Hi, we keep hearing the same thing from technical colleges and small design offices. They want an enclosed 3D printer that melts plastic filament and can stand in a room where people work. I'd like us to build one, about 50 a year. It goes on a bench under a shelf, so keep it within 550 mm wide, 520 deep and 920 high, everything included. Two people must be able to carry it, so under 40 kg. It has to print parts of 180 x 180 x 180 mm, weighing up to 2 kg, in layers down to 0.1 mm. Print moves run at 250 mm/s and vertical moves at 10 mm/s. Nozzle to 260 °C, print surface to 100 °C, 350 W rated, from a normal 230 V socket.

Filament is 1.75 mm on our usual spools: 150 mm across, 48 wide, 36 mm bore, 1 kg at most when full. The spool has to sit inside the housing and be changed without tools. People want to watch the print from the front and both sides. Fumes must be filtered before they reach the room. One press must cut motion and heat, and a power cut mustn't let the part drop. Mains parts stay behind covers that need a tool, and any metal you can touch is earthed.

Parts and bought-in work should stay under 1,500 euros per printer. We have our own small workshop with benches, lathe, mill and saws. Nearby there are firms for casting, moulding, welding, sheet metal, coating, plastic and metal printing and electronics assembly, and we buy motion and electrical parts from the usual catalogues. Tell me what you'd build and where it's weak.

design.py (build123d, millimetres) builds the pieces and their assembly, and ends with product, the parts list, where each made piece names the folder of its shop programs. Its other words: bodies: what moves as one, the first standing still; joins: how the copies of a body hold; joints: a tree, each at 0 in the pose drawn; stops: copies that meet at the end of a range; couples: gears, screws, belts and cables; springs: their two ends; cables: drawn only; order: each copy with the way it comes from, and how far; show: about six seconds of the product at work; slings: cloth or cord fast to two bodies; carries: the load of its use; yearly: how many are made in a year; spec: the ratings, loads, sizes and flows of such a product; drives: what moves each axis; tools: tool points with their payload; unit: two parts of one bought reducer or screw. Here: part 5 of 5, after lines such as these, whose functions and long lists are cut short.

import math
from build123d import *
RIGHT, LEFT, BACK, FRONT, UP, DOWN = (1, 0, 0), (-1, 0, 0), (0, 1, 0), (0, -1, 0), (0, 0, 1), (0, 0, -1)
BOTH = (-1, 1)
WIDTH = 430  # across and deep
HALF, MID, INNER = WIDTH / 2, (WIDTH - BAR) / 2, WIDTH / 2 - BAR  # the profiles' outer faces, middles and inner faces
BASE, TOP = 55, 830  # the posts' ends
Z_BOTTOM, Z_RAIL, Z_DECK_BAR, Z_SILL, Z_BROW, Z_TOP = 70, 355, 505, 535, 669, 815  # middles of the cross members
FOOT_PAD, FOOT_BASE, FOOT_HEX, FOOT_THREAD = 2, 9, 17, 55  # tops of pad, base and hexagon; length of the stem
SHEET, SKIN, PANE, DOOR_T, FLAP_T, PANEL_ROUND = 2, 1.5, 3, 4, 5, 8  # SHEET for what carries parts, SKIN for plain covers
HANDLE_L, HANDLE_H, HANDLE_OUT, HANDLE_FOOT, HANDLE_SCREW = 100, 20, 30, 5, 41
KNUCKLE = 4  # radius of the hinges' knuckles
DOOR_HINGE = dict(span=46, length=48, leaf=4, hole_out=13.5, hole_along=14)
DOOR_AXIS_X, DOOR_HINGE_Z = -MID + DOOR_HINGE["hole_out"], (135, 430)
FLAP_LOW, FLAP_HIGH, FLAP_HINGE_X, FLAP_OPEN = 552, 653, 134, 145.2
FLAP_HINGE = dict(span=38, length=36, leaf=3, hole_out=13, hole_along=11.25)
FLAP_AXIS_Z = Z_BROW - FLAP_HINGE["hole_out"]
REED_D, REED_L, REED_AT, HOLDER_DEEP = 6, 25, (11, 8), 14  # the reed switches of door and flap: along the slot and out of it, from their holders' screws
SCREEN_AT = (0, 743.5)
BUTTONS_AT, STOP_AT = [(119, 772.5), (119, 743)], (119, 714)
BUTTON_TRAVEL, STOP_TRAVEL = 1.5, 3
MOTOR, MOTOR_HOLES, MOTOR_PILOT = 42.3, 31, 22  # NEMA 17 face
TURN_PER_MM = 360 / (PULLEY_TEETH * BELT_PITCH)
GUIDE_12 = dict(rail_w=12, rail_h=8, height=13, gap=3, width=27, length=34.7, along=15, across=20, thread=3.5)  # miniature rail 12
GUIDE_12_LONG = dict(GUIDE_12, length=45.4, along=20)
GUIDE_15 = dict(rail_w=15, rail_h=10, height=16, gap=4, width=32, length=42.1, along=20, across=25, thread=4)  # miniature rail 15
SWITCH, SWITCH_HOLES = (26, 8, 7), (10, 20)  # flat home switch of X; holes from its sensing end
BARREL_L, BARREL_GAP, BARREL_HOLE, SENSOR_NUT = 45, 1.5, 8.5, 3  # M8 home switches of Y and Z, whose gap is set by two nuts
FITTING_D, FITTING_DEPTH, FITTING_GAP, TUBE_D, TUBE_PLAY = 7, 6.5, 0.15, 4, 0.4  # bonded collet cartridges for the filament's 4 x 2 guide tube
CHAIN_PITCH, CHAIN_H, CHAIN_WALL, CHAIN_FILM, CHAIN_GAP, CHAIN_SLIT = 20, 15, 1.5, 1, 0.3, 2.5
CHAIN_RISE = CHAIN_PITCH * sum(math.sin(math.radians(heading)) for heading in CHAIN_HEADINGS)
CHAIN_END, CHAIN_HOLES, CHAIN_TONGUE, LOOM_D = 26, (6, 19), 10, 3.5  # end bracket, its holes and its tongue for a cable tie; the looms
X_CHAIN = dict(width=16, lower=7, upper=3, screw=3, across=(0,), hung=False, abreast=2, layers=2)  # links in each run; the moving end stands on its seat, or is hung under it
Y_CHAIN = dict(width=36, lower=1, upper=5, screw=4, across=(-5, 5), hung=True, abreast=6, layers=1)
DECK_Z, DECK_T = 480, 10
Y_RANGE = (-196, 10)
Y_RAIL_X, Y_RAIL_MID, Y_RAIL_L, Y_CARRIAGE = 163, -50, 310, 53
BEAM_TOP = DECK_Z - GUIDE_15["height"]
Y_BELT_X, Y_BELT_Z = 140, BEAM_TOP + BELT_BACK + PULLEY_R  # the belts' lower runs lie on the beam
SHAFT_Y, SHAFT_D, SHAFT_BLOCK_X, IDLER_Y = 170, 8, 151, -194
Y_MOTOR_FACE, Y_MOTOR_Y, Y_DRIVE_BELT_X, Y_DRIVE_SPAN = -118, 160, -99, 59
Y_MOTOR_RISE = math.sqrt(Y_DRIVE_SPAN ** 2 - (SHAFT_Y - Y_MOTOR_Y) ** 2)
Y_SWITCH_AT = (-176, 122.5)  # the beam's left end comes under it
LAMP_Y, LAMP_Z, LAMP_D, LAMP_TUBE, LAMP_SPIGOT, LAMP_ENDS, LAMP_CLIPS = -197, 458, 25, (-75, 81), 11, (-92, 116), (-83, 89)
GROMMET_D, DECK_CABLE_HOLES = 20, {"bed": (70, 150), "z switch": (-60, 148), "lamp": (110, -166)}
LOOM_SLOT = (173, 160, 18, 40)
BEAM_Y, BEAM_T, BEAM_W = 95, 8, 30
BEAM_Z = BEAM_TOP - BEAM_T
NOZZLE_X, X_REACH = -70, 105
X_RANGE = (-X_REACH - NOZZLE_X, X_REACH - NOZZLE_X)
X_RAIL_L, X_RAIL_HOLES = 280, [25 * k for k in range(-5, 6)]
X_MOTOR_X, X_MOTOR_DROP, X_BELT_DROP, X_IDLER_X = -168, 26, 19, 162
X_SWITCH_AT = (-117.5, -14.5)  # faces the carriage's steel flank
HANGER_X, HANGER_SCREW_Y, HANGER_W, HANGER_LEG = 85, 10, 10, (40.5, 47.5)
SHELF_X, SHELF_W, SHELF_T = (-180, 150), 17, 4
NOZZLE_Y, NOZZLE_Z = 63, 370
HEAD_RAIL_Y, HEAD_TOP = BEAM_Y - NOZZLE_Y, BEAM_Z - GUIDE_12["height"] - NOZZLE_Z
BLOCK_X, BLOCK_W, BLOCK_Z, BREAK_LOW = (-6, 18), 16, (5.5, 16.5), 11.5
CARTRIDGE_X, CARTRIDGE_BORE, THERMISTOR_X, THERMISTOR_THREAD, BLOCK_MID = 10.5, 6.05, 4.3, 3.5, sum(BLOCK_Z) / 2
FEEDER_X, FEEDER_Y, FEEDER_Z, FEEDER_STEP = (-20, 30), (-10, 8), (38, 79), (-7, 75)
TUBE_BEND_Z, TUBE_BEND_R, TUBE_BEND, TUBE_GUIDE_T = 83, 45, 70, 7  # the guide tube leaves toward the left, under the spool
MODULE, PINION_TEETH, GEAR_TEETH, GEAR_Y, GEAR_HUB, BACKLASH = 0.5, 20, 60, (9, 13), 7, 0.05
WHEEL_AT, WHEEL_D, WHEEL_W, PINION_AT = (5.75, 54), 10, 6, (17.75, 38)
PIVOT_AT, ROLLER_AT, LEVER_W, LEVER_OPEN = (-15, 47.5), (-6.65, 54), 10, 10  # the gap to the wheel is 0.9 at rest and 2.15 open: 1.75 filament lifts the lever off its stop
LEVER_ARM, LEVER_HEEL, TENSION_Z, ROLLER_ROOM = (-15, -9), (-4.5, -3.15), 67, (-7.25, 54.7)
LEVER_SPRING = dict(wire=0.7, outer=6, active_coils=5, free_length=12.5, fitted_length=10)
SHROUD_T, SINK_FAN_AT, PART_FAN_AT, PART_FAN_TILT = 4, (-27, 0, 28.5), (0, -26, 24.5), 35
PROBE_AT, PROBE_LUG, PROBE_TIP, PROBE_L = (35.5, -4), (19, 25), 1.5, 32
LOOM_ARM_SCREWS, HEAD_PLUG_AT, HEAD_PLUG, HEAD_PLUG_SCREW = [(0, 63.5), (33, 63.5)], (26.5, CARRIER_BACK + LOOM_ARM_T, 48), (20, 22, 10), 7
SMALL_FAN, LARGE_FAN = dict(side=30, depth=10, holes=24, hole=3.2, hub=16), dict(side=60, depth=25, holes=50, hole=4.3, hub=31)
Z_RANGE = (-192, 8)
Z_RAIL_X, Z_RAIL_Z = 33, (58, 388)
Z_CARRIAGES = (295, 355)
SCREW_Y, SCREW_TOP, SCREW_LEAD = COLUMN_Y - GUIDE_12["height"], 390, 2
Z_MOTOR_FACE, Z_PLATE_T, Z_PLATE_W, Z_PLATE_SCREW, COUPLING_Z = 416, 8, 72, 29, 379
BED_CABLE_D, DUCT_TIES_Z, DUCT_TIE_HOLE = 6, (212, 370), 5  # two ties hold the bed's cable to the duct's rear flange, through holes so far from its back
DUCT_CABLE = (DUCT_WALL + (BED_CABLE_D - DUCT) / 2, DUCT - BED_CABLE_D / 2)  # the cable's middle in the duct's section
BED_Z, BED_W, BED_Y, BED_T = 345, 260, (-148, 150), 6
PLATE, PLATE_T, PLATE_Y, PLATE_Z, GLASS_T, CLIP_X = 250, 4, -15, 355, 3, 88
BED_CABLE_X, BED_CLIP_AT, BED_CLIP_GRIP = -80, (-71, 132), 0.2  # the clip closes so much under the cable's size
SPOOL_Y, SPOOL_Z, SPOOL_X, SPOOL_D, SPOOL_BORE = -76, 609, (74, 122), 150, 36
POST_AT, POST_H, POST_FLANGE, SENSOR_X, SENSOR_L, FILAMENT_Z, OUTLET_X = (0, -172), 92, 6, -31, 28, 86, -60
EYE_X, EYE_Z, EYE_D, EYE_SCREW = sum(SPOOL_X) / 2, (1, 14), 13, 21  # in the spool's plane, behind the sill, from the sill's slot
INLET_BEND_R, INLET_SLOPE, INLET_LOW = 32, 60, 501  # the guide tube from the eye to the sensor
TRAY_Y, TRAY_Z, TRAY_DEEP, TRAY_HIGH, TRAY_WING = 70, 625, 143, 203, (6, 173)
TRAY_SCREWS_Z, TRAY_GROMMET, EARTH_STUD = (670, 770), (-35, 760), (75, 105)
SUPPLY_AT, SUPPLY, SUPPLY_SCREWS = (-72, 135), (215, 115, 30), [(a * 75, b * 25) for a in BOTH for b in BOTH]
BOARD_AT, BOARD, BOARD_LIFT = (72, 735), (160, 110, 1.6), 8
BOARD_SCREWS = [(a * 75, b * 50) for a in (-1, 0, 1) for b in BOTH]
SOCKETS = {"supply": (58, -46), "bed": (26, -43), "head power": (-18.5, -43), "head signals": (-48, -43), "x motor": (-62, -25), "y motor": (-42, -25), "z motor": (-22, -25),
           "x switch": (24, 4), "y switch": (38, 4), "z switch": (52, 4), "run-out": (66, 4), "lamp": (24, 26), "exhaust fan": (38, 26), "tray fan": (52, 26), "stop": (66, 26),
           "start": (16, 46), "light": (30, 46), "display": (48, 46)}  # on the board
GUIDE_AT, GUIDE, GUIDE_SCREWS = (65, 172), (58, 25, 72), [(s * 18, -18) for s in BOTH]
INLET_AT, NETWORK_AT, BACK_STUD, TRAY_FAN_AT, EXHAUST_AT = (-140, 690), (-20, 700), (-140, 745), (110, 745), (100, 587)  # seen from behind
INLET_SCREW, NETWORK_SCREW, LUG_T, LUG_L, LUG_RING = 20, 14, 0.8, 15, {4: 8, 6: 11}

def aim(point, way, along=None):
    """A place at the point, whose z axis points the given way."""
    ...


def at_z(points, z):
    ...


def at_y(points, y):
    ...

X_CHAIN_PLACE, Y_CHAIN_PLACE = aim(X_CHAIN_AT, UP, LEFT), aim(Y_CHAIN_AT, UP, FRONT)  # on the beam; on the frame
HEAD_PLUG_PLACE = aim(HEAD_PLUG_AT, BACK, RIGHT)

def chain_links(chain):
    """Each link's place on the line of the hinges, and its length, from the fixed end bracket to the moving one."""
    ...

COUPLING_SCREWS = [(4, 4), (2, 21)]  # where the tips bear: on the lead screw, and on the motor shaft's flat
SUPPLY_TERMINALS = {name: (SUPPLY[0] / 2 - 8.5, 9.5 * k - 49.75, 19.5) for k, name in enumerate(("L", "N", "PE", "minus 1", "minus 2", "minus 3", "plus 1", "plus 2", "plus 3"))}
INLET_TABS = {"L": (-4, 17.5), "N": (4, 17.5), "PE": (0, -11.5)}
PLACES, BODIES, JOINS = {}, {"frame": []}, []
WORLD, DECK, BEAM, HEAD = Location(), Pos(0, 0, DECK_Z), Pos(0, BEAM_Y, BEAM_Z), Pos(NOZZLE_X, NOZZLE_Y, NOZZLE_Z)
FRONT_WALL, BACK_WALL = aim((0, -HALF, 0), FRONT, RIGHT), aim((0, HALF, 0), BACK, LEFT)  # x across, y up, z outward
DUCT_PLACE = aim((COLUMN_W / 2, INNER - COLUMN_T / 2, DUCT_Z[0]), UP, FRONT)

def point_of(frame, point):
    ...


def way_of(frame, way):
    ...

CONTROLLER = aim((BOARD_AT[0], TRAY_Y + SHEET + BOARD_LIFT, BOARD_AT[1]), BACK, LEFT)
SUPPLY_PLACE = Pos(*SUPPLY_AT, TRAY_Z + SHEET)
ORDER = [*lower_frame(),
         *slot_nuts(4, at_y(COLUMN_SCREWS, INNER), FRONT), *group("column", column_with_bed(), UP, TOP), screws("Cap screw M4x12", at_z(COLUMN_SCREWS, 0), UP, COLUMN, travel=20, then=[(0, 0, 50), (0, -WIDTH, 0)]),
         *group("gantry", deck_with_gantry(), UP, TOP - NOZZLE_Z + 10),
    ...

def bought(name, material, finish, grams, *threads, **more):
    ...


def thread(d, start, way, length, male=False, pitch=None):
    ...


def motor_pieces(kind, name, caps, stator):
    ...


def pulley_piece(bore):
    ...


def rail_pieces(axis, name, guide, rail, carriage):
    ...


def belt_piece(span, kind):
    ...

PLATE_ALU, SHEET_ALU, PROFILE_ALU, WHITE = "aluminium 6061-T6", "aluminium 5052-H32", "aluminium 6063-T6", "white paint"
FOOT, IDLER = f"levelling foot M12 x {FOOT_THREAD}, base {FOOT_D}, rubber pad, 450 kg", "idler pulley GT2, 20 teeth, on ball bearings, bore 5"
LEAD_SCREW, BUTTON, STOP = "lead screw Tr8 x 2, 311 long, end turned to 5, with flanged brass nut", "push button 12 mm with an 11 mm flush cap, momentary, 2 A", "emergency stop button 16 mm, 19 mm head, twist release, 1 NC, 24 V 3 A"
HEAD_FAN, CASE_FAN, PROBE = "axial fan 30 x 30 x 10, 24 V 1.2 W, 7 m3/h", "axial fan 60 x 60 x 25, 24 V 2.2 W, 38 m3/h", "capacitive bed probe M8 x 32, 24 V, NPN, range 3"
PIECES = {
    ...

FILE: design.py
    "Thumb screw M4x16": bought("knurled thumb screw M4 x 16, with collar, head 16 x 9.5", "stainless steel 303", "dark steel", 9, thread(4, (0, 0, 0), DOWN, 16, True)),
    "Weld stud M4x12": bought("weld stud M4 x 12, ISO 13918 PT", SHEET_ALU, "aluminium", 0.4, thread(4, (0, 0, 1), UP, 11, True)),
    "Magnet": {"bought": "MAGNET 6x3"},
    "Reed switch": bought("reed switch in a 6 x 25 barrel, closed by a magnet at its end, 24 V 0.5 A", "PA6", "white plastic", 1.5),
    "Gusset": bought("corner bracket 30 x 30 for profile 30, slot 8", "die-cast aluminium", "grey paint", 17),
    "Levelling foot": bought(FOOT, "steel", "blackened steel", 100, thread(12, (0, 0, FOOT_HEX), UP, FOOT_THREAD, True)),
    "Levelling foot pad": bought(FOOT, "rubber", "white rubber", 5),
    "Carrying handle": bought("bow handle for profile 30, 100 long, holes 82 apart", "PA6-GF30", "black plastic", 20),
    **{f"{kind} hinge {leaf} leaf": bought(f"{name}, {hinge['span']} x {hinge['length']}, four countersunk holes", "die-cast zinc", "satin nickel", grams)
       for kind, name, hinge, grams in (("Door", "surface hinge", DOOR_HINGE, 30), ("Flap", "torque hinge 0.15 N m", FLAP_HINGE, 16)) for leaf in ("fixed", "moving")},
    "Grommet": bought("rubber grommet for a 20 mm hole, 20 x 15, 2 mm panel", "rubber", "black rubber", 2),
    "Deck grommet": bought("rubber grommet for a 20 mm hole, 20 x 15, 10 mm panel", "rubber", "black rubber", 3),
    "Oval grommet": bought("oval rubber grommet for an 18 x 40 slot, 10 mm panel", "rubber", "black rubber", 5),
    "Spool": bought("spool 150 x 48 with 1.75 mm filament", "PS", "black plastic", 300, prop=True),
    "Glass": bought("coated print glass 250 x 250 x 3", "borosilicate", "#08080a gloss paint", 420),
    "Glass clip": bought("spring clip for print glass, 7 mm grip", "stainless spring steel 301", "dark steel", 0.8, flexible=True),
    "P-clip": bought("nylon P-clip for a 6 mm cable", "PA6", "black plastic", 0.5),
    **motor_pieces("Axis motor", "NEMA stepper motor 17, 42 x 40, D shaft 5, 0.42 N m, 1.5 A", 53, 223),
    **motor_pieces("Feed motor", "NEMA stepper motor 17, 42 x 20, D shaft 5, 0.14 N m, 1 A", 34, 92),
    **{f"Pulley {bore}": pulley_piece(bore) for bore in (5, SHAFT_D)},
    "Idler": bought(IDLER, "aluminium", "aluminium", 4),
    "Idler hub": bought(IDLER, "bearing steel", "steel", 2),
    "X belt": belt_piece(X_IDLER_X - X_MOTOR_X, "open"),
    "Y belt": belt_piece(SHAFT_Y - IDLER_Y, "open"),
    "Y drive belt": belt_piece(Y_DRIVE_SPAN, "endless"),
    **{f"{axis} chain": bought(f"drag chain {CHAIN_H} x {chain['width']}, pitch {CHAIN_PITCH}, R 28, one-piece band with film hinges, slit, {len(chain_links(chain)) - 2} links and end brackets",
                               "PP", "black plastic", grams, flexible=True) for axis, chain, grams in (("X", X_CHAIN, 20), ("Y", Y_CHAIN, 23))},
    **{name: bought("cable tie 100 x 2.5", "PA6", "black plastic", 0.2, flexible=True) for name in ("X chain tie", "Y chain tie", "Duct tie")},
    **rail_pieces("X", f"profile rail and carriage miniature 12, long, {X_RAIL_L} long, 3.72 kN", GUIDE_12_LONG, 182, 54),
    **rail_pieces("Y", f"profile rail and carriage miniature 15, standard, {Y_RAIL_L} long, 4.61 kN", GUIDE_15, 325, 59),
    **rail_pieces("Z", f"profile rail and carriage miniature 12, standard, {Z_RAIL_Z[1] - Z_RAIL_Z[0]} long, holes to order at 30, 2.84 kN", GUIDE_12, 215, 34),
    "Lead screw": bought(LEAD_SCREW, "stainless steel 304", "stainless steel", 98),
    "Lead nut": bought(LEAD_SCREW, "brass", "brass", 12),
    "Coupling": bought("flexible shaft coupling 19 x 25, bores 5 and 8", "aluminium", "aluminium", 14, *[thread(4, (4, 0, z), RIGHT, 5.5) for _, z in COUPLING_SCREWS]),
    "Nozzle": bought("printer nozzle M6, 0.4 mm, for 1.75 mm filament", "brass", "brass", 2.5, thread(6, (0, 0, 5), UP, BREAK_LOW - 5, True)),
    "Cartridge heater": bought("cartridge heater 6 x 20, 24 V 40 W", "stainless steel 304", "stainless steel", 3),
    "Thermistor": bought("thermistor 100k in an M3 stud, to 300 C", "brass", "brass", 1, thread(3, (0, 0, 0), DOWN, 2.7, True)),
    "Push-in fitting": bought("push-in collet cartridge 7 x 6.5 for a 4 mm filament guide tube", "brass", "brass", 1.2),
    "Probe": bought(PROBE, "brass", "nickel", 12, thread(8, (0, 0, 0), UP, PROBE_L, True, 1)),
    "Barrel switch": bought("inductive proximity switch M8 x 45 for all metals, 24 V, NPN, range 2", "brass", "nickel", 15, thread(8, (0, 0, 0), UP, BARREL_L, True, 1)),
    "Sensor nut": bought("thin nut M8 x 1 for a sensor, 11 across flats", "brass", "nickel", 1.3, thread(8, (0, 0, 0), UP, SENSOR_NUT, pitch=1)),
    "Head fan frame": bought(HEAD_FAN, "PBT-GF30", "#d8cfc8 plastic", 5),
    "Head fan rotor": bought(HEAD_FAN, "PBT-GF30", "#b4bcd8 plastic", 3.6),
    "Case fan frame": bought(CASE_FAN, "PBT-GF30", "black plastic", 36),
    "Case fan rotor": bought(CASE_FAN, "PBT-GF30", "dark grey plastic", 24),
    "Carbon pad": bought("activated carbon filter pad 55 x 11", "foam", "black foam", 4),
    "Head plug": bought("keyed loom plug and socket, 16 poles, 5 A", "PA6", "black plastic", 7),
    "Home switch": bought("inductive proximity switch 26 x 8 x 7, 24 V, NPN, range 2.5", "PBT-GF30", "black plastic", 4),
    "Heater mat": bought("silicone heater mat 200 x 190, 24 V 200 W, with thermistor and 125 C thermal fuse", "silicone", "dark red rubber", 90),
    "Lamp": bought("LED tube lamp 25 x 156, 24 V 5 W", "aluminium", "chrome", 90),
    "Run-out sensor": bought("filament run-out sensor with microswitch, 5 V", "ABS", "white plastic", 6),
    "Display": bought("touch display 5 inch with its own computer, 5 V 3 W", "FR4", "#1b1b1d plastic", 150),
    "Button body": bought(BUTTON, "stainless steel 304", "dark steel", 5, thread(12, (0, 0, 0), DOWN, 12, True, 0.75)),
    "Button cap": bought(BUTTON, "stainless steel 304", "white paint", 0.8),
    "Button nut": bought("panel nut M12 x 0.75", "brass", "nickel", 1.1, thread(12, (0, 0, 0), UP, 3, pitch=0.75)),
    "Stop body": bought(STOP, "PA6", "dark grey plastic", 10, thread(16, (0, 0, 0), DOWN, 10, True, 1)),
    "Stop head": bought(STOP, "PA6", "#d8121a plastic", 4),
    "Stop nut": bought("panel nut M16 x 1", "PA6", "grey plastic", 1.5, thread(16, (0, 0, 0), UP, 3, pitch=1)),
    **{f"Earth lug M{d}": bought(f"crimp ring terminal M{d} for 1 mm2", "copper", "tin", 0.7) for d in LUG_RING},
    "Toothed lock washer M4": bought("toothed lock washer DIN 6797 A for M4", "spring steel", "zinc steel", 0.2),
    "Contact washer M6": bought("serrated contact washer NF E 25-511 for M6, 18 x 1.4", "spring steel", "zinc steel", 2.4),
    "Wide washer M6": bought("wide washer ISO 7093 for M6, 18 x 1.6", "mild steel", "zinc steel", 2.8),
    "Power supply": bought("enclosed power supply 24 V 350 W, 14.6 A, 215 x 115 x 30", "aluminium", "aluminium", 760, *[thread(4, p, UP, 5) for p in at_z(SUPPLY_SCREWS, 0)]),
    "Mains inlet": bought("IEC appliance inlet with switch and fuse T4 A, C14, 10 A, screwed", "PA6", "black plastic", 30),
    "Network socket": bought("panel socket RJ45, screwed", "PVC", "black plastic", 14, *[thread(3, (s * NETWORK_SCREW, 0, 0), DOWN, 7) for s in BOTH]),
}
PIECES["Heater block"]["threads"] = [thread(6, (0, 0, BLOCK_Z[0]), UP, BLOCK_Z[1] - BLOCK_Z[0])]


def hinge(name, on, place, **more):
    """A hinge about the z axis of a place; it moves the body of its own name."""
    return {"name": name, "type": "hinge", "on": on, "moves": name, "at": point_of(place, (0, 0, 0)), "axis": way_of(place, UP), **more}


def slide(name, on, moves, at, axis, span, **more):
    return {"name": name, "type": "slide", "on": on, "moves": moves, "at": list(at), "axis": list(axis), "range": list(span), **more}


def place_of(copy):
    piece, _, number = copy.rpartition("-")
    return PLACES[piece][int(number) - 1]


def cable(d, *corners, finish="black rubber", radius=None):
    """A cable from corner to corner, each rounded. A corner is a point on the frame, (body, point) or (body, point, its own radius)."""
    corners = [(*c, None)[:3] if isinstance(tuple(c)[0], str) else ("frame", c, None) for c in corners]
    bodies, points, radii = zip(*[(body, Vector(point), own or radius or 3.4 * d) for body, point, own in corners])
    ways = [(b - a).normalized() for a, b in zip(points, points[1:])]
    through = [(bodies[0], points[0], ways[0])]
    for body, point, r, before, after in zip(bodies[1:], points[1:], radii[1:], ways, ways[1:]):
        reach = r * math.tan(math.radians(before.get_angle(after)) / 2)
        through += [(body, point - before * reach, before), (body, point + after * reach, after)]
    through.append((bodies[-1], points[-1], ways[-1]))
    through = [new for old, new in zip([None, *through], through) if not old or (new[1] - old[1]).length > 0.01]
    return {"d": d, "finish": finish, "through": [[body, [round(v, 2) for v in point], [round(v, 3) for v in way]] for body, point, way in through]}


def from_board(socket, out=35, aside=0):
    return [point_of(CONTROLLER, (SOCKETS[socket][0] - aside, SOCKETS[socket][1], BOARD[2] + z)) for z in (3, out)]


def through_guide(socket, x, row, low, out=35, aside=0):
    """From its socket down through the cable guide, in the front (-1) or rear (1) row."""
    x, y = GUIDE_AT[0] + x, GUIDE_AT[1] + 5 * row
    return [*from_board(socket, out, aside), (x, y, TRAY_Z + 30), (x, y, low)]


def in_chain(chain, place, bodies, across, inward=0):
    """A cable's way from tie to tie, so far beside and inside the line of the hinges."""
    low, high, radius = CHAIN_H / 2 + inward, CHAIN_H / 2 + CHAIN_RISE - inward, CHAIN_RISE / 2 - inward
    fixed, moving = [-chain[run] * CHAIN_PITCH - CHAIN_END - CHAIN_TONGUE / 2 for run in ("lower", "upper")]
    loop = max(link.position.X for link, _ in chain_links(chain)) - inward
    return [(bodies[0], point_of(place, (fixed, across, low))), *[("beam", point_of(place, (loop, across, z)), radius - 0.01) for z in (low, high)],
            (bodies[1], point_of(place, (moving, across, high)))]


def to_beam(socket, guide, lane, aside=0):
    """Down through the deck, forward on the right middle member, and up through the Y chain in one of its six lanes, counted from the left."""
    way = in_chain(Y_CHAIN, Y_CHAIN_PLACE, ("frame", "beam"), (lane - 2.5) * LOOM_D)
    (x, _, low), slot = way[0][1], (LOOM_SLOT[0] + 4 * (lane % 2 - 0.5), LOOM_SLOT[1] + 6 * (lane // 2 - 1))
    return [*through_guide(socket, *guide, 522, 45, aside), (*slot, 522), (*slot, 455), (x, slot[1], low), *way]


def along_beam(socket, guide, lane, d, z, *end):
    """On along the beam's rear edge, through the hangers' eyes."""
    way, y, under = to_beam(socket, guide, lane), BEAM_Y + BEAM_W / 2 + 2.25, z - 7.5
    x, _, high = way[-1][1]
    rest = [(x, 138, high), (155, y, under), (HANGER_X + 28, y, under), (HANGER_X + 12, y, z), (-HANGER_X - 12, y, z), (-HANGER_X - 28, y, under), (end[0][0], y, under), *end]
    return cable(d, *way, *[("beam", p) for p in rest], radius=3 * d)


def head_loom(socket, row, lane):
    """On along the shelf and through the X chain, where the four lie two by two, to the head's plug."""
    side, layer = lane % 2 - 0.5, (lane - 2) // 2 - 0.5
    first, second = to_beam(socket, (21 + 4 * side, row), lane, 4 * side), in_chain(X_CHAIN, BEAM * X_CHAIN_PLACE, ("beam", "head"), -side * LOOM_D, -layer * LOOM_D)
    (x, _, z), (_, y, low), (_, _, high) = first[-1][1], second[0][1], second[-1][1]
    plug = point_of(HEAD * HEAD_PLUG_PLACE, (layer * 5, -HEAD_PLUG[1] / 2, HEAD_PLUG[2] / 2 + side * 4))
    return cable(LOOM_D, *first, ("beam", (x, 126 + lane, z)), ("beam", (SHELF_X[1] + 6, y, low)), *second, ("head", (plug[0], y, high)), ("head", plug))


def head_lead(d, z, out, *corners, aside=0):
    """From the side of the head's plug to one of its parts."""
    y = HEAD_PLUG_AT[1] + 2.5 + aside
    return cable(d, *[("head", point_of(HEAD, p)) for p in ((HEAD_PLUG_AT[0] + HEAD_PLUG[0] / 2, y, z), (out + aside, y, z), *corners)])


def head_pair(d, z, out, *corners):
    """Two single cores side by side."""
    return [{**head_lead(d, z, out, *[Vector(p) + (s * d / 2, s * d / 2 * (k < len(corners) - 1), 0) for k, p in enumerate(corners)], aside=s * d / 2), "finish": finish}
            for s, finish in zip(BOTH, ("red plastic", "black plastic"))]


def to_front(start, in_grommet, *end):
    """From the tray through its grommet to the control panel."""
    x, z = TRAY_GROMMET[0] + in_grommet[0], TRAY_GROMMET[1] + in_grommet[1]
    return [*start, (x, TRAY_Y + 50, z), (x, TRAY_Y - 50, z), *end]


def on_front(at, behind):
    return [(at[0], -100, at[1]), (at[0], behind - HALF - SHEET, at[1])]


def supply_terminal(name, out=22):
    x, y, z = point_of(SUPPLY_PLACE, SUPPLY_TERMINALS[name])
    return [(x + out, y, z), (x + 2, y, z)]


def inlet_tab(name):
    return [point_of(BACK_WALL * Pos(*INLET_AT, SKIN), (*INLET_TABS[name], z)) for z in (-31, -60)]


def dc_lead(terminal, side, finish):
    x, y, z = point_of(CONTROLLER, (SOCKETS["supply"][0] + side * 2.54, SOCKETS["supply"][1] - 2, BOARD[2] + 4))
    out, screw = supply_terminal(terminal)
    return cable(3, screw, out, (out[0], y + 25 + 3 * side, z - 20), (x, y, z - 20), (x, y, z), finish=finish)


def earth_lug(number, out, d=4):
    return [point_of(place_of(f"Earth lug M{d}-{number}"), (LUG_L + x, 0, 1.8)) for x in (out, 0)]


EARTH = "#9ac43a plastic"
BED_HOLE, Z_SWITCH_HOLE, LAMP_HOLE = DECK_CABLE_HOLES.values()
DUCT_X, DUCT_Y, _ = point_of(DUCT_PLACE, DUCT_CABLE)
Z_SWITCH_END, Y_SWITCH_END = [point_of(place_of(f"Barrel switch-{k}"), (0, 0, BARREL_L)) for k in (1, 2)]
FLAP_REED_END, DOOR_REED_END = [point_of(place_of(f"Reed switch-{k}"), (0, 0, REED_L)) for k in (1, 2)]
FILAMENT_Y, FILAMENT_HIGH = POST_AT[1], DECK_Z + DECK_T + FILAMENT_Z
EYE_MOUTH, EYE_FLOOR = [Vector(EYE_X, FILAMENT_Y, Z_SILL + z) for z in (EYE_Z[1], EYE_Z[0] + FITTING_DEPTH - 0.5)]
SPOOL_MIDDLE, WINDING_R = Vector(EYE_X, SPOOL_Y, SPOOL_Z), 38.9
OFF_SPOOL = SPOOL_MIDDLE + WINDING_R * (EYE_MOUTH - SPOOL_MIDDLE).normalized().rotate(Axis.X, -math.degrees(math.acos(WINDING_R / (EYE_MOUTH - SPOOL_MIDDLE).length)))
INLET_CORNER = SENSOR_X + SENSOR_L / 2 + INLET_BEND_R * math.tan(math.radians(INLET_SLOPE / 2))
TUBE_CORNER, TUBE_ASIDE = TUBE_BEND_Z + TUBE_BEND_R * math.tan(math.radians(TUBE_BEND / 2)), -62  # the head's tube rises so far left of the nozzle

# Rails
#   230 V AC, 1.7 A: switched inlet, fuse T4 A -> supply; earth to the tray's stud, and from there to supply, service panel, frame and lid
#   24 V, 14.6 A: supply -> J1 -> F1 (15 A) -> K1 and F2
#   24 V auxiliary, 0.8 A: F2 (2 A) -> sensors, fans, lamp, the 5 V converter and the coil of K1
#   24 V switched, 12.5 A: K1 (16 A) -> the bed, through F3 (3 A) the nozzle, and through an inrush limiter (2.5 ohm cold) the four drivers;
#     the stop button, the door's reed switch and Q1 lie in K1's coil circuit; the stop also puts the drivers to sleep, and ADC2 watches both it and K1's contact
#   5 V, 1 A: U1 -> controller, gate buffers and display;  3.3 V, 0.1 A: U2 -> drivers' logic, pull-ups and the thermistors
# Load or sensor             driver or input         cable
#   X, Y, Z motors, 1.5 A    A2, A3, A4 (2.2 A)      x motor (through the Y chain), y motor, z motor
#   feed motor, 1 A          A5 (2.2 A)              head power, two cables through both chains
#   nozzle heater, 1.7 A     Q3 (62 A)               head power
#   part fan, sink fan       Q4; always on           head signals, two cables through both chains
#   nozzle thermistor, probe ADC0; GPIO              head signals
#   bed mat, 8.3 A           Q2 (62 A); ADC1         bed, with its thermistor's pair
#   home switches            GPIO, through diodes    x switch, y switch, z switch
#   run-out sensor, lamp     GPIO; Q5                run-out, lamp
#   tray fan, exhaust fan    always on               tray fan, exhaust fan
#   stop, start, light       K1's coil; GPIO         stop, start, light
#   door switch              K1's coil               in series with the stop button, to which its cable runs
#   flap switch              GPIO                    in series with the run-out sensor, whose contact is closed while there is filament
#   display                  5 V and UART0           display; network from the rear socket
# Plugs at the board: JST XH for motors, home switches, fans and lamp; JST PH for run-out, display, start and light;
#   Micro-Fit 3.0 for stop (2 poles), bed (6), head power (8) and head signals (10)
CABLES = [
    cable(2.4, *inlet_tab("L"), *supply_terminal("L", 35), finish="brown plastic"),
    cable(2.4, *inlet_tab("N"), *supply_terminal("N", 35), finish="blue plastic"),
    cable(2.4, *inlet_tab("PE"), *earth_lug(2, 20), finish=EARTH),
    cable(2.4, *earth_lug(3, 7)[::-1], *supply_terminal("PE", 14), finish=EARTH),
    cable(2.4, *earth_lug(4, 20)[::-1], (165, 170, 690), *earth_lug(8, 15), finish=EARTH),
    cable(2.4, *earth_lug(5, 25)[::-1], (125, 150, 770), *earth_lug(2, 25, 6), finish=EARTH),
    cable(2.4, *earth_lug(6, 15)[::-1], (50, 150, 700), *earth_lug(12, 25), finish=EARTH),
    # floor, lower back, hood front and hood sides, each to the profile beside it
    *[cable(2.4, *earth_lug(seat, 20, 6)[::-1], *earth_lug(stud, 20), finish=EARTH) for stud, seat in ((1, 1), (7, 3), (9, 4), (10, 5), (11, 6))],
    dc_lead("plus 1", -1, "red plastic"), dc_lead("minus 1", 1, "black plastic"),
    head_loom("head power", -1, 2), head_loom("head power", -1, 3), head_loom("head signals", 1, 4), head_loom("head signals", 1, 5),
    along_beam("x motor", (13, 1), 1, LOOM_D, BEAM_TOP - 2.9, (-130, BEAM_Y + 17, 420), (-130, BEAM_Y, 393), (X_MOTOR_X + MOTOR / 2 + 4, BEAM_Y, 393)),
    along_beam("x switch", (8, 1), 0, 3, BEAM_TOP - 6.4, (-145, 40, BEAM_Z - 3.5), (X_SWITCH_AT[0], 40, BEAM_Z - 3.5), (X_SWITCH_AT[0], BEAM_Y + X_SWITCH_AT[1] - SWITCH[0], BEAM_Z - 3.5)),
    head_lead(2.5, 45, 53, (53, 36, PINION_AT[1]), (PINION_AT[0] + MOTOR / 2 + 4, 36, PINION_AT[1])),
    *head_pair(1.6, 39, 45, (45, 44, 7), (CARTRIDGE_X, 32, BLOCK_MID), (CARTRIDGE_X, 20 - BLOCK_W / 2, BLOCK_MID)),
    *head_pair(1, 42, 48, (48, 46, 9), (THERMISTOR_X, 40, BLOCK_MID), (THERMISTOR_X, BLOCK_W / 2 + 4, BLOCK_MID)),
    head_lead(2.5, 55, 48, (48, 8, 48), (*PROBE_AT, 46), (*PROBE_AT, PROBE_TIP + PROBE_L)),
    *head_pair(1, 51, 45, (45, -15, 32), (30, PART_FAN_AT[1] - 3, PART_FAN_AT[2] + 2), (SMALL_FAN["side"] / 2, PART_FAN_AT[1] - 3, PART_FAN_AT[2] + 2)),
    *head_pair(1, 48, 50, (50, 42, 13), (SINK_FAN_AT[0] - 2, 24, 13), (SINK_FAN_AT[0] - 2, 24, SINK_FAN_AT[2]), (SINK_FAN_AT[0] - 2, SMALL_FAN["side"] / 2, SINK_FAN_AT[2])),
    cable(4, *through_guide("y motor", -13, 1, 520), (-40, 112, 505), (Y_MOTOR_FACE - 37, 112, Y_BELT_Z + Y_MOTOR_RISE), (Y_MOTOR_FACE - 37, Y_MOTOR_Y - MOTOR / 2 - 4, Y_BELT_Z + Y_MOTOR_RISE)),
    cable(2.5, *through_guide("y switch", -23, -1, 525), (10, 105, 500), (-120, 100, 500), (-165, 100, 530), (*Y_SWITCH_AT, 530), Y_SWITCH_END),
    cable(4, *through_guide("z motor", -5, -1, 535), (BED_HOLE[0] - 4, BED_HOLE[1] - 1, 510), (BED_HOLE[0] - 4, BED_HOLE[1] - 1, 455), (42, SCREW_Y, Z_MOTOR_FACE + 37), (MOTOR / 2 + 4, SCREW_Y, Z_MOTOR_FACE + 37)),
    cable(2.5, *through_guide("z switch", -18, 1, 512), (*Z_SWITCH_HOLE, 505), (*Z_SWITCH_HOLE, 455), (*Z_SWITCH_END[:2], 440), Z_SWITCH_END),
    cable(BED_CABLE_D, *through_guide("bed", 4, -1, 535, 40), (BED_HOLE[0] + 2.5, BED_HOLE[1] + 1.5, 510), (BED_HOLE[0] + 2.5, BED_HOLE[1] + 1.5, 455),
          (74, DUCT_Y, 425), (DUCT_X, DUCT_Y, 385), (DUCT_X, DUCT_Y, 180), (DUCT_X, 203, 158), (-10, 203, 158),
          *[("bed", (BED_CABLE_X, y, z)) for y, z in ((200, 300), (170, BED_Z - 4.5), (66, BED_Z - 4.5), (52, BED_Z + 3), (PLATE_Y + 60, BED_Z + 3))]),
    cable(2.5, *through_guide("lamp", -13, -1, 505), (165, 120, 493), (165, -135, 493), (*LAMP_HOLE, 506), (*LAMP_HOLE, LAMP_Z), (126, -178, LAMP_Z), (126, LAMP_Y, LAMP_Z), (LAMP_ENDS[1], LAMP_Y, LAMP_Z)),
    cable(2.5, *through_guide("run-out", -18, -1, 500), (160, 115, 493), (160, -150, 493), (SENSOR_X, -150, 493), (SENSOR_X, FILAMENT_Y, 515), (SENSOR_X, FILAMENT_Y, FILAMENT_HIGH - 9)),
    cable(2.5, *through_guide("exhaust fan", -23, 1, 540), (15, 177, 540), (5, 177, 562), (-25, 200, 562), (LARGE_FAN["side"] / 2 - EXHAUST_AT[0], 200, 562)),
    cable(2.5, *from_board("tray fan"), (-40, 200, TRAY_FAN_AT[1]), (LARGE_FAN["side"] / 2 - TRAY_FAN_AT[0], 200, TRAY_FAN_AT[1])),
    cable(4, *to_front(from_board("display", 40), (-3, 3), *on_front((SCREEN_AT[0] - 3, SCREEN_AT[1]), -14))),
    cable(5, *to_front([point_of(BACK_WALL, (*NETWORK_AT, z)) for z in (-30, -55)], (3, 2.5), *on_front((SCREEN_AT[0] + 3, SCREEN_AT[1]), -14)), finish="grey plastic"),
    cable(2.5, *to_front(from_board("stop"), (-4, -3), *on_front(STOP_AT, 33))),
    cable(2.5, DOOR_REED_END, (DOOR_REED_END[0], -172, DOOR_REED_END[2]), (DOOR_REED_END[0], -172, 436), (LAMP_HOLE[0], LAMP_HOLE[1] - 4, 436), (LAMP_HOLE[0], LAMP_HOLE[1] - 4, 512),
          (165, -176, 512), (165, -176, STOP_AT[1]), (STOP_AT[0] + 3.6, -186, STOP_AT[1])),
    cable(2.5, FLAP_REED_END, (FLAP_REED_END[0], FILAMENT_Y, FLAP_REED_END[2]), (FLAP_REED_END[0], FILAMENT_Y, 530), (SENSOR_X - 6, FILAMENT_Y, 530), (SENSOR_X - 6, FILAMENT_Y, FILAMENT_HIGH - 9)),
    cable(2.5, *to_front(from_board("start"), (0, -4.5), *on_front(BUTTONS_AT[0], 22))),
    cable(2.5, *to_front(from_board("light"), (4, -3), *on_front(BUTTONS_AT[1], 22))),

    # the filament from the spool to the eye; its guide tube from there to the sensor, and from the sensor to the feeder
    cable(1.75, OFF_SPOOL, EYE_MOUTH, EYE_FLOOR, finish="black plastic"),
    cable(TUBE_D, EYE_FLOOR, (EYE_X, FILAMENT_Y, INLET_LOW), (INLET_CORNER + (FILAMENT_HIGH - INLET_LOW) / math.tan(math.radians(INLET_SLOPE)), FILAMENT_Y, INLET_LOW),
          (INLET_CORNER, FILAMENT_Y, FILAMENT_HIGH), (SENSOR_X + SENSOR_L / 2, FILAMENT_Y, FILAMENT_HIGH), finish="#303236 plastic", radius=INLET_BEND_R),
    cable(TUBE_D, (OUTLET_X + FITTING_DEPTH - 0.5, FILAMENT_Y, FILAMENT_HIGH), (-130, FILAMENT_Y, FILAMENT_HIGH), (-130, -40, 615),
          *[("head", point_of(HEAD, (x, 0, z))) for x, z in ((TUBE_ASIDE, 230), (TUBE_ASIDE, TUBE_CORNER - TUBE_ASIDE / math.tan(math.radians(TUBE_BEND))), (0, TUBE_CORNER), (0, FEEDER_Z[1] - FITTING_DEPTH + 0.5))],
          finish="#303236 plastic", radius=TUBE_BEND_R),
]

product = {
    "name": "Enclosed filament printer",
    "yearly": 50,
    "pieces": PIECES,
    "bodies": BODIES,
    "joins": [
        *JOINS,
        *[[f"Bearing 695 outer ring-{k}", f"Shaft block-{k}", "press"] for k in (1, 2)], *[[f"Bearing 695 inner ring-{k}", "Cross shaft-1", "press"] for k in (1, 2)],
        ["Bearing 625 outer ring-1", "Foot block-1", "glue"], ["Bearing 625 inner ring-1", "Lead screw-1", "press"],
        *[[f"Dowel 5x16-{k}", f"Idler fork-{k}", "press"] for k in (1, 2)], *[[f"Dowel 4x16-{k}", "Saddle-1", "press"] for k in (1, 2)],
        ["Bearing 695 outer ring-3", "Feeder-1", "glue"], ["Bearing 695 inner ring-3", "Feed wheel-1", "press"],
        ["Bearing 623 outer ring-1", "Feeder-1", "glue"], ["Bearing 623 inner ring-1", "Feed wheel-1", "press"],
        ["Bearing 624 inner ring-1", "Dowel 4x10-1", "press"],
        ["Feed gear-1", "Feed wheel-1", "press"], ["Pinion-1", "Feed motor shaft-1", "press"],
        *[[f"Standoff M3x10-{k}", "Tray-1", "press"] for k in range(1, len(BOARD_SCREWS) + 1)],  # these clinch into the sheet
        ["Heater mat-1", "Heated plate-1", "glue"], *[[f"Magnet-{k}", f"Flap catch-{k}", "glue"] for k in (1, 2)], ["Magnet-5", "Catch block-1", "glue"],
        *[["Lamp-1", f"Lamp clip-{k}", "snap"] for k in (1, 2)],
        *[[f"Glass clip-{k}", other, "clamp"] for k in range(1, 5) for other in ("Glass-1", "Heated plate-1")],
    ],
    "joints": [
        slide("y", "frame", "beam", (Y_RAIL_X, Y_CARRIAGE, BEAM_TOP), BACK, Y_RANGE),
        slide("x", "beam", "head", point_of(HEAD, (0, HEAD_RAIL_Y, HEAD_TOP)), RIGHT, X_RANGE),
        slide("z", "frame", "bed", (0, SCREW_Y, sum(Z_CARRIAGES) / 2), UP, Z_RANGE),
        hinge("feed wheel", "head", place_of("Feed wheel-1")), hinge("feed rotor", "head", place_of("Pinion-1")),
        hinge("lever", "head", HEAD * aim(*at_y([PIVOT_AT], 0), FRONT), range=[0, LEVER_OPEN]), hinge("roller", "lever", place_of("Bearing 624 outer ring-1")),
        hinge("cross shaft", "frame", place_of("Cross shaft-1")), hinge("y rotor", "frame", place_of("Axis motor shaft-2")),
        hinge("left idler", "frame", place_of("Idler-1")), hinge("right idler", "frame", place_of("Idler-2")),
        hinge("x rotor", "beam", place_of("Axis motor shaft-3")), hinge("x idler", "beam", place_of("Idler-3")),
        hinge("z rotor", "frame", place_of("Lead screw-1")),
        hinge("sink fan", "head", place_of("Head fan rotor-1")), hinge("part fan", "head", place_of("Head fan rotor-2")),
        hinge("tray fan", "frame", place_of("Case fan rotor-1")), hinge("exhaust fan", "frame", place_of("Case fan rotor-2")),
        hinge("spool", "frame", place_of("Spool-1")),
        # door and flap are swung by hand; the flap's hinges hold it open at any angle, and magnets keep both shut
        hinge("door", "frame", aim((DOOR_AXIS_X, -HALF - KNUCKLE, DOOR_HINGE_Z[0]), DOWN), range=[0, 180], holds_by="hand"),
        hinge("flap", "frame", aim((0, -HALF - SHEET - KNUCKLE, FLAP_AXIS_Z), LEFT), range=[0, FLAP_OPEN], holds_by=["Flap hinge fixed leaf-1", "Flap hinge moving leaf-1"]),
        *[slide(name, "frame", name, point_of(FRONT_WALL, (*at, SHEET)), BACK, (0, BUTTON_TRAVEL)) for name, at in zip(("start button", "light button"), BUTTONS_AT)],
        slide("stop button", "frame", "stop button", point_of(FRONT_WALL, (*STOP_AT, SHEET)), BACK, (0, STOP_TRAVEL), holds_by=["Stop body-1", "Stop head-1"]),
    ],
    "stops": [
        {"joint": "z", "at": Z_RANGE[0], "between": ["Bed arm-2", "Buffer post-1"]}, {"joint": "z", "at": Z_RANGE[1], "between": ["Saddle-1", "Buffer post-2"]},
        {"joint": "y", "at": Y_RANGE[0], "between": ["Y carriage-1", "Bumper-1"]}, {"joint": "y", "at": Y_RANGE[1], "between": ["Y carriage-1", "Bumper-3"]},
        {"joint": "x", "at": X_RANGE[0], "between": ["X carriage-1", "Bumper-5"]}, {"joint": "x", "at": X_RANGE[1], "between": ["X carriage-1", "Bumper-6"]},
        *[{"joint": "lever", "at": end, "between": ["Feeder lever-1", "Feeder-1"]} for end in (0, LEVER_OPEN)],
        {"joint": "door", "at": 0, "between": ["Door-1", "Gusset-1"]}, {"joint": "door", "at": 180, "between": ["Door hinge moving leaf-1", "Door hinge fixed leaf-1"]},
        {"joint": "flap", "at": 0, "between": ["Strike screw M6x10-1", "Magnet-1"]}, {"joint": "flap", "at": FLAP_OPEN, "between": ["Badge-1", "Screen housing-1"]},
    ],
    "couples": [
        *[{"follows": "cross shaft", "drive": "y", "ratio": TURN_PER_MM, "between": [f"Pulley 8-{k + 1}", f"Belt clamp-{k}"], "belt": f"Y belt-{k}"} for k in (1, 2)],
        {"follows": "y rotor", "drive": "cross shaft", "ratio": 1, "between": ["Pulley 5-1", "Pulley 8-1"], "belt": "Y drive belt-1"},
        {"follows": "left idler", "drive": "cross shaft", "ratio": 1, "between": ["Idler-1", "Pulley 8-2"], "belt": "Y belt-1"},
        {"follows": "right idler", "drive": "cross shaft", "ratio": 1, "between": ["Idler-2", "Pulley 8-3"], "belt": "Y belt-2"},
        {"follows": "x rotor", "drive": "x", "ratio": -TURN_PER_MM, "between": ["Pulley 5-2", "Head carrier-1"], "belt": "X belt-1"},
        {"follows": "x idler", "drive": "x rotor", "ratio": 1, "between": ["Idler-3", "Pulley 5-2"], "belt": "X belt-1"},
        {"follows": "z rotor", "drive": "z", "ratio": -360 / SCREW_LEAD, "between": ["Lead screw-1", "Lead nut-1"], "unit": True},
        {"follows": "feed rotor", "drive": "feed wheel", "ratio": -GEAR_TEETH / PINION_TEETH, "between": ["Pinion-1", "Feed gear-1"]},
    ],
    "springs": [{"copy": "Lever spring-1", "from": ["head", point_of(HEAD, (LEVER_ARM[0] - LEVER_SPRING["fitted_length"], 0, TENSION_Z))], "to": ["lever", point_of(HEAD, (LEVER_ARM[0], 0, TENSION_Z))]}],
    "slings": [["X chain-1", "beam", "head"], ["Y chain-1", "frame", "beam"]],  # each band is screwed to both bodies, and folds as they move
    "cables": CABLES,
    "drives": [  # 0.42 N m on a pulley of 6.37 radius holds 66 N; running, a stepper gives four tenths of that
        {"joint": "x", "by": ["Axis motor stator-3", "Axis motor shaft-3"], "rated": 26, "peak": 66, "speed": 250},
        {"joint": "y", "by": ["Axis motor stator-2", "Axis motor shaft-2"], "rated": 26, "peak": 66, "speed": 250},
        {"joint": "z", "by": ["Axis motor stator-1", "Axis motor shaft-1"], "rated": 160, "peak": 390, "speed": 10},  # lead 2, efficiency 0.3
        {"joint": "feed wheel", "by": ["Feed motor stator-1", "Feed motor shaft-1"], "rated": 0.16, "peak": 0.38, "speed": 400},  # 0.14 N m, 3 to 1
    ],
    "tools": [{"on": "Glass-1", "at": [0, PLATE_Y, PLATE_Z + PLATE_T + GLASS_T], "payload_kg": 2}, {"on": "Nozzle-1", "at": [NOZZLE_X, NOZZLE_Y, NOZZLE_Z], "payload_kg": 0}],
    "carries": [{"on": ["Glass-1"], "newtons": 20}],
    "order": ORDER,
    "show": [
        {"move": {"door": 100, "y": -10, "z": 7.7}, "seconds": 0.9},
        {"move": {"x": 140, "feed wheel": 90, "spool": 6}, "seconds": 0.8, "steady": True},
        {"move": {"y": -130, "feed wheel": 170, "spool": 12}, "seconds": 0.7, "steady": True},
        {"move": {"x": 0, "feed wheel": 260, "spool": 18}, "seconds": 0.8, "steady": True},
        {"move": {"y": -10, "feed wheel": 340, "spool": 24}, "seconds": 0.7, "steady": True},
        {"move": {"x": 70, "y": -70, "z": -150}, "seconds": 1.5},
        {"move": {"flap": 80}, "seconds": 0.7},
    ],
    "spec": {"grams": 28000,
             "size": [WIDTH + 2 * (PANE + HANDLE_OUT), None, TOP + SKIN + 3.3], "volts": 230, "watts": 350,
             "hot": {"Cartridge heater-1": 260, "Heater mat-1": 100}},
}
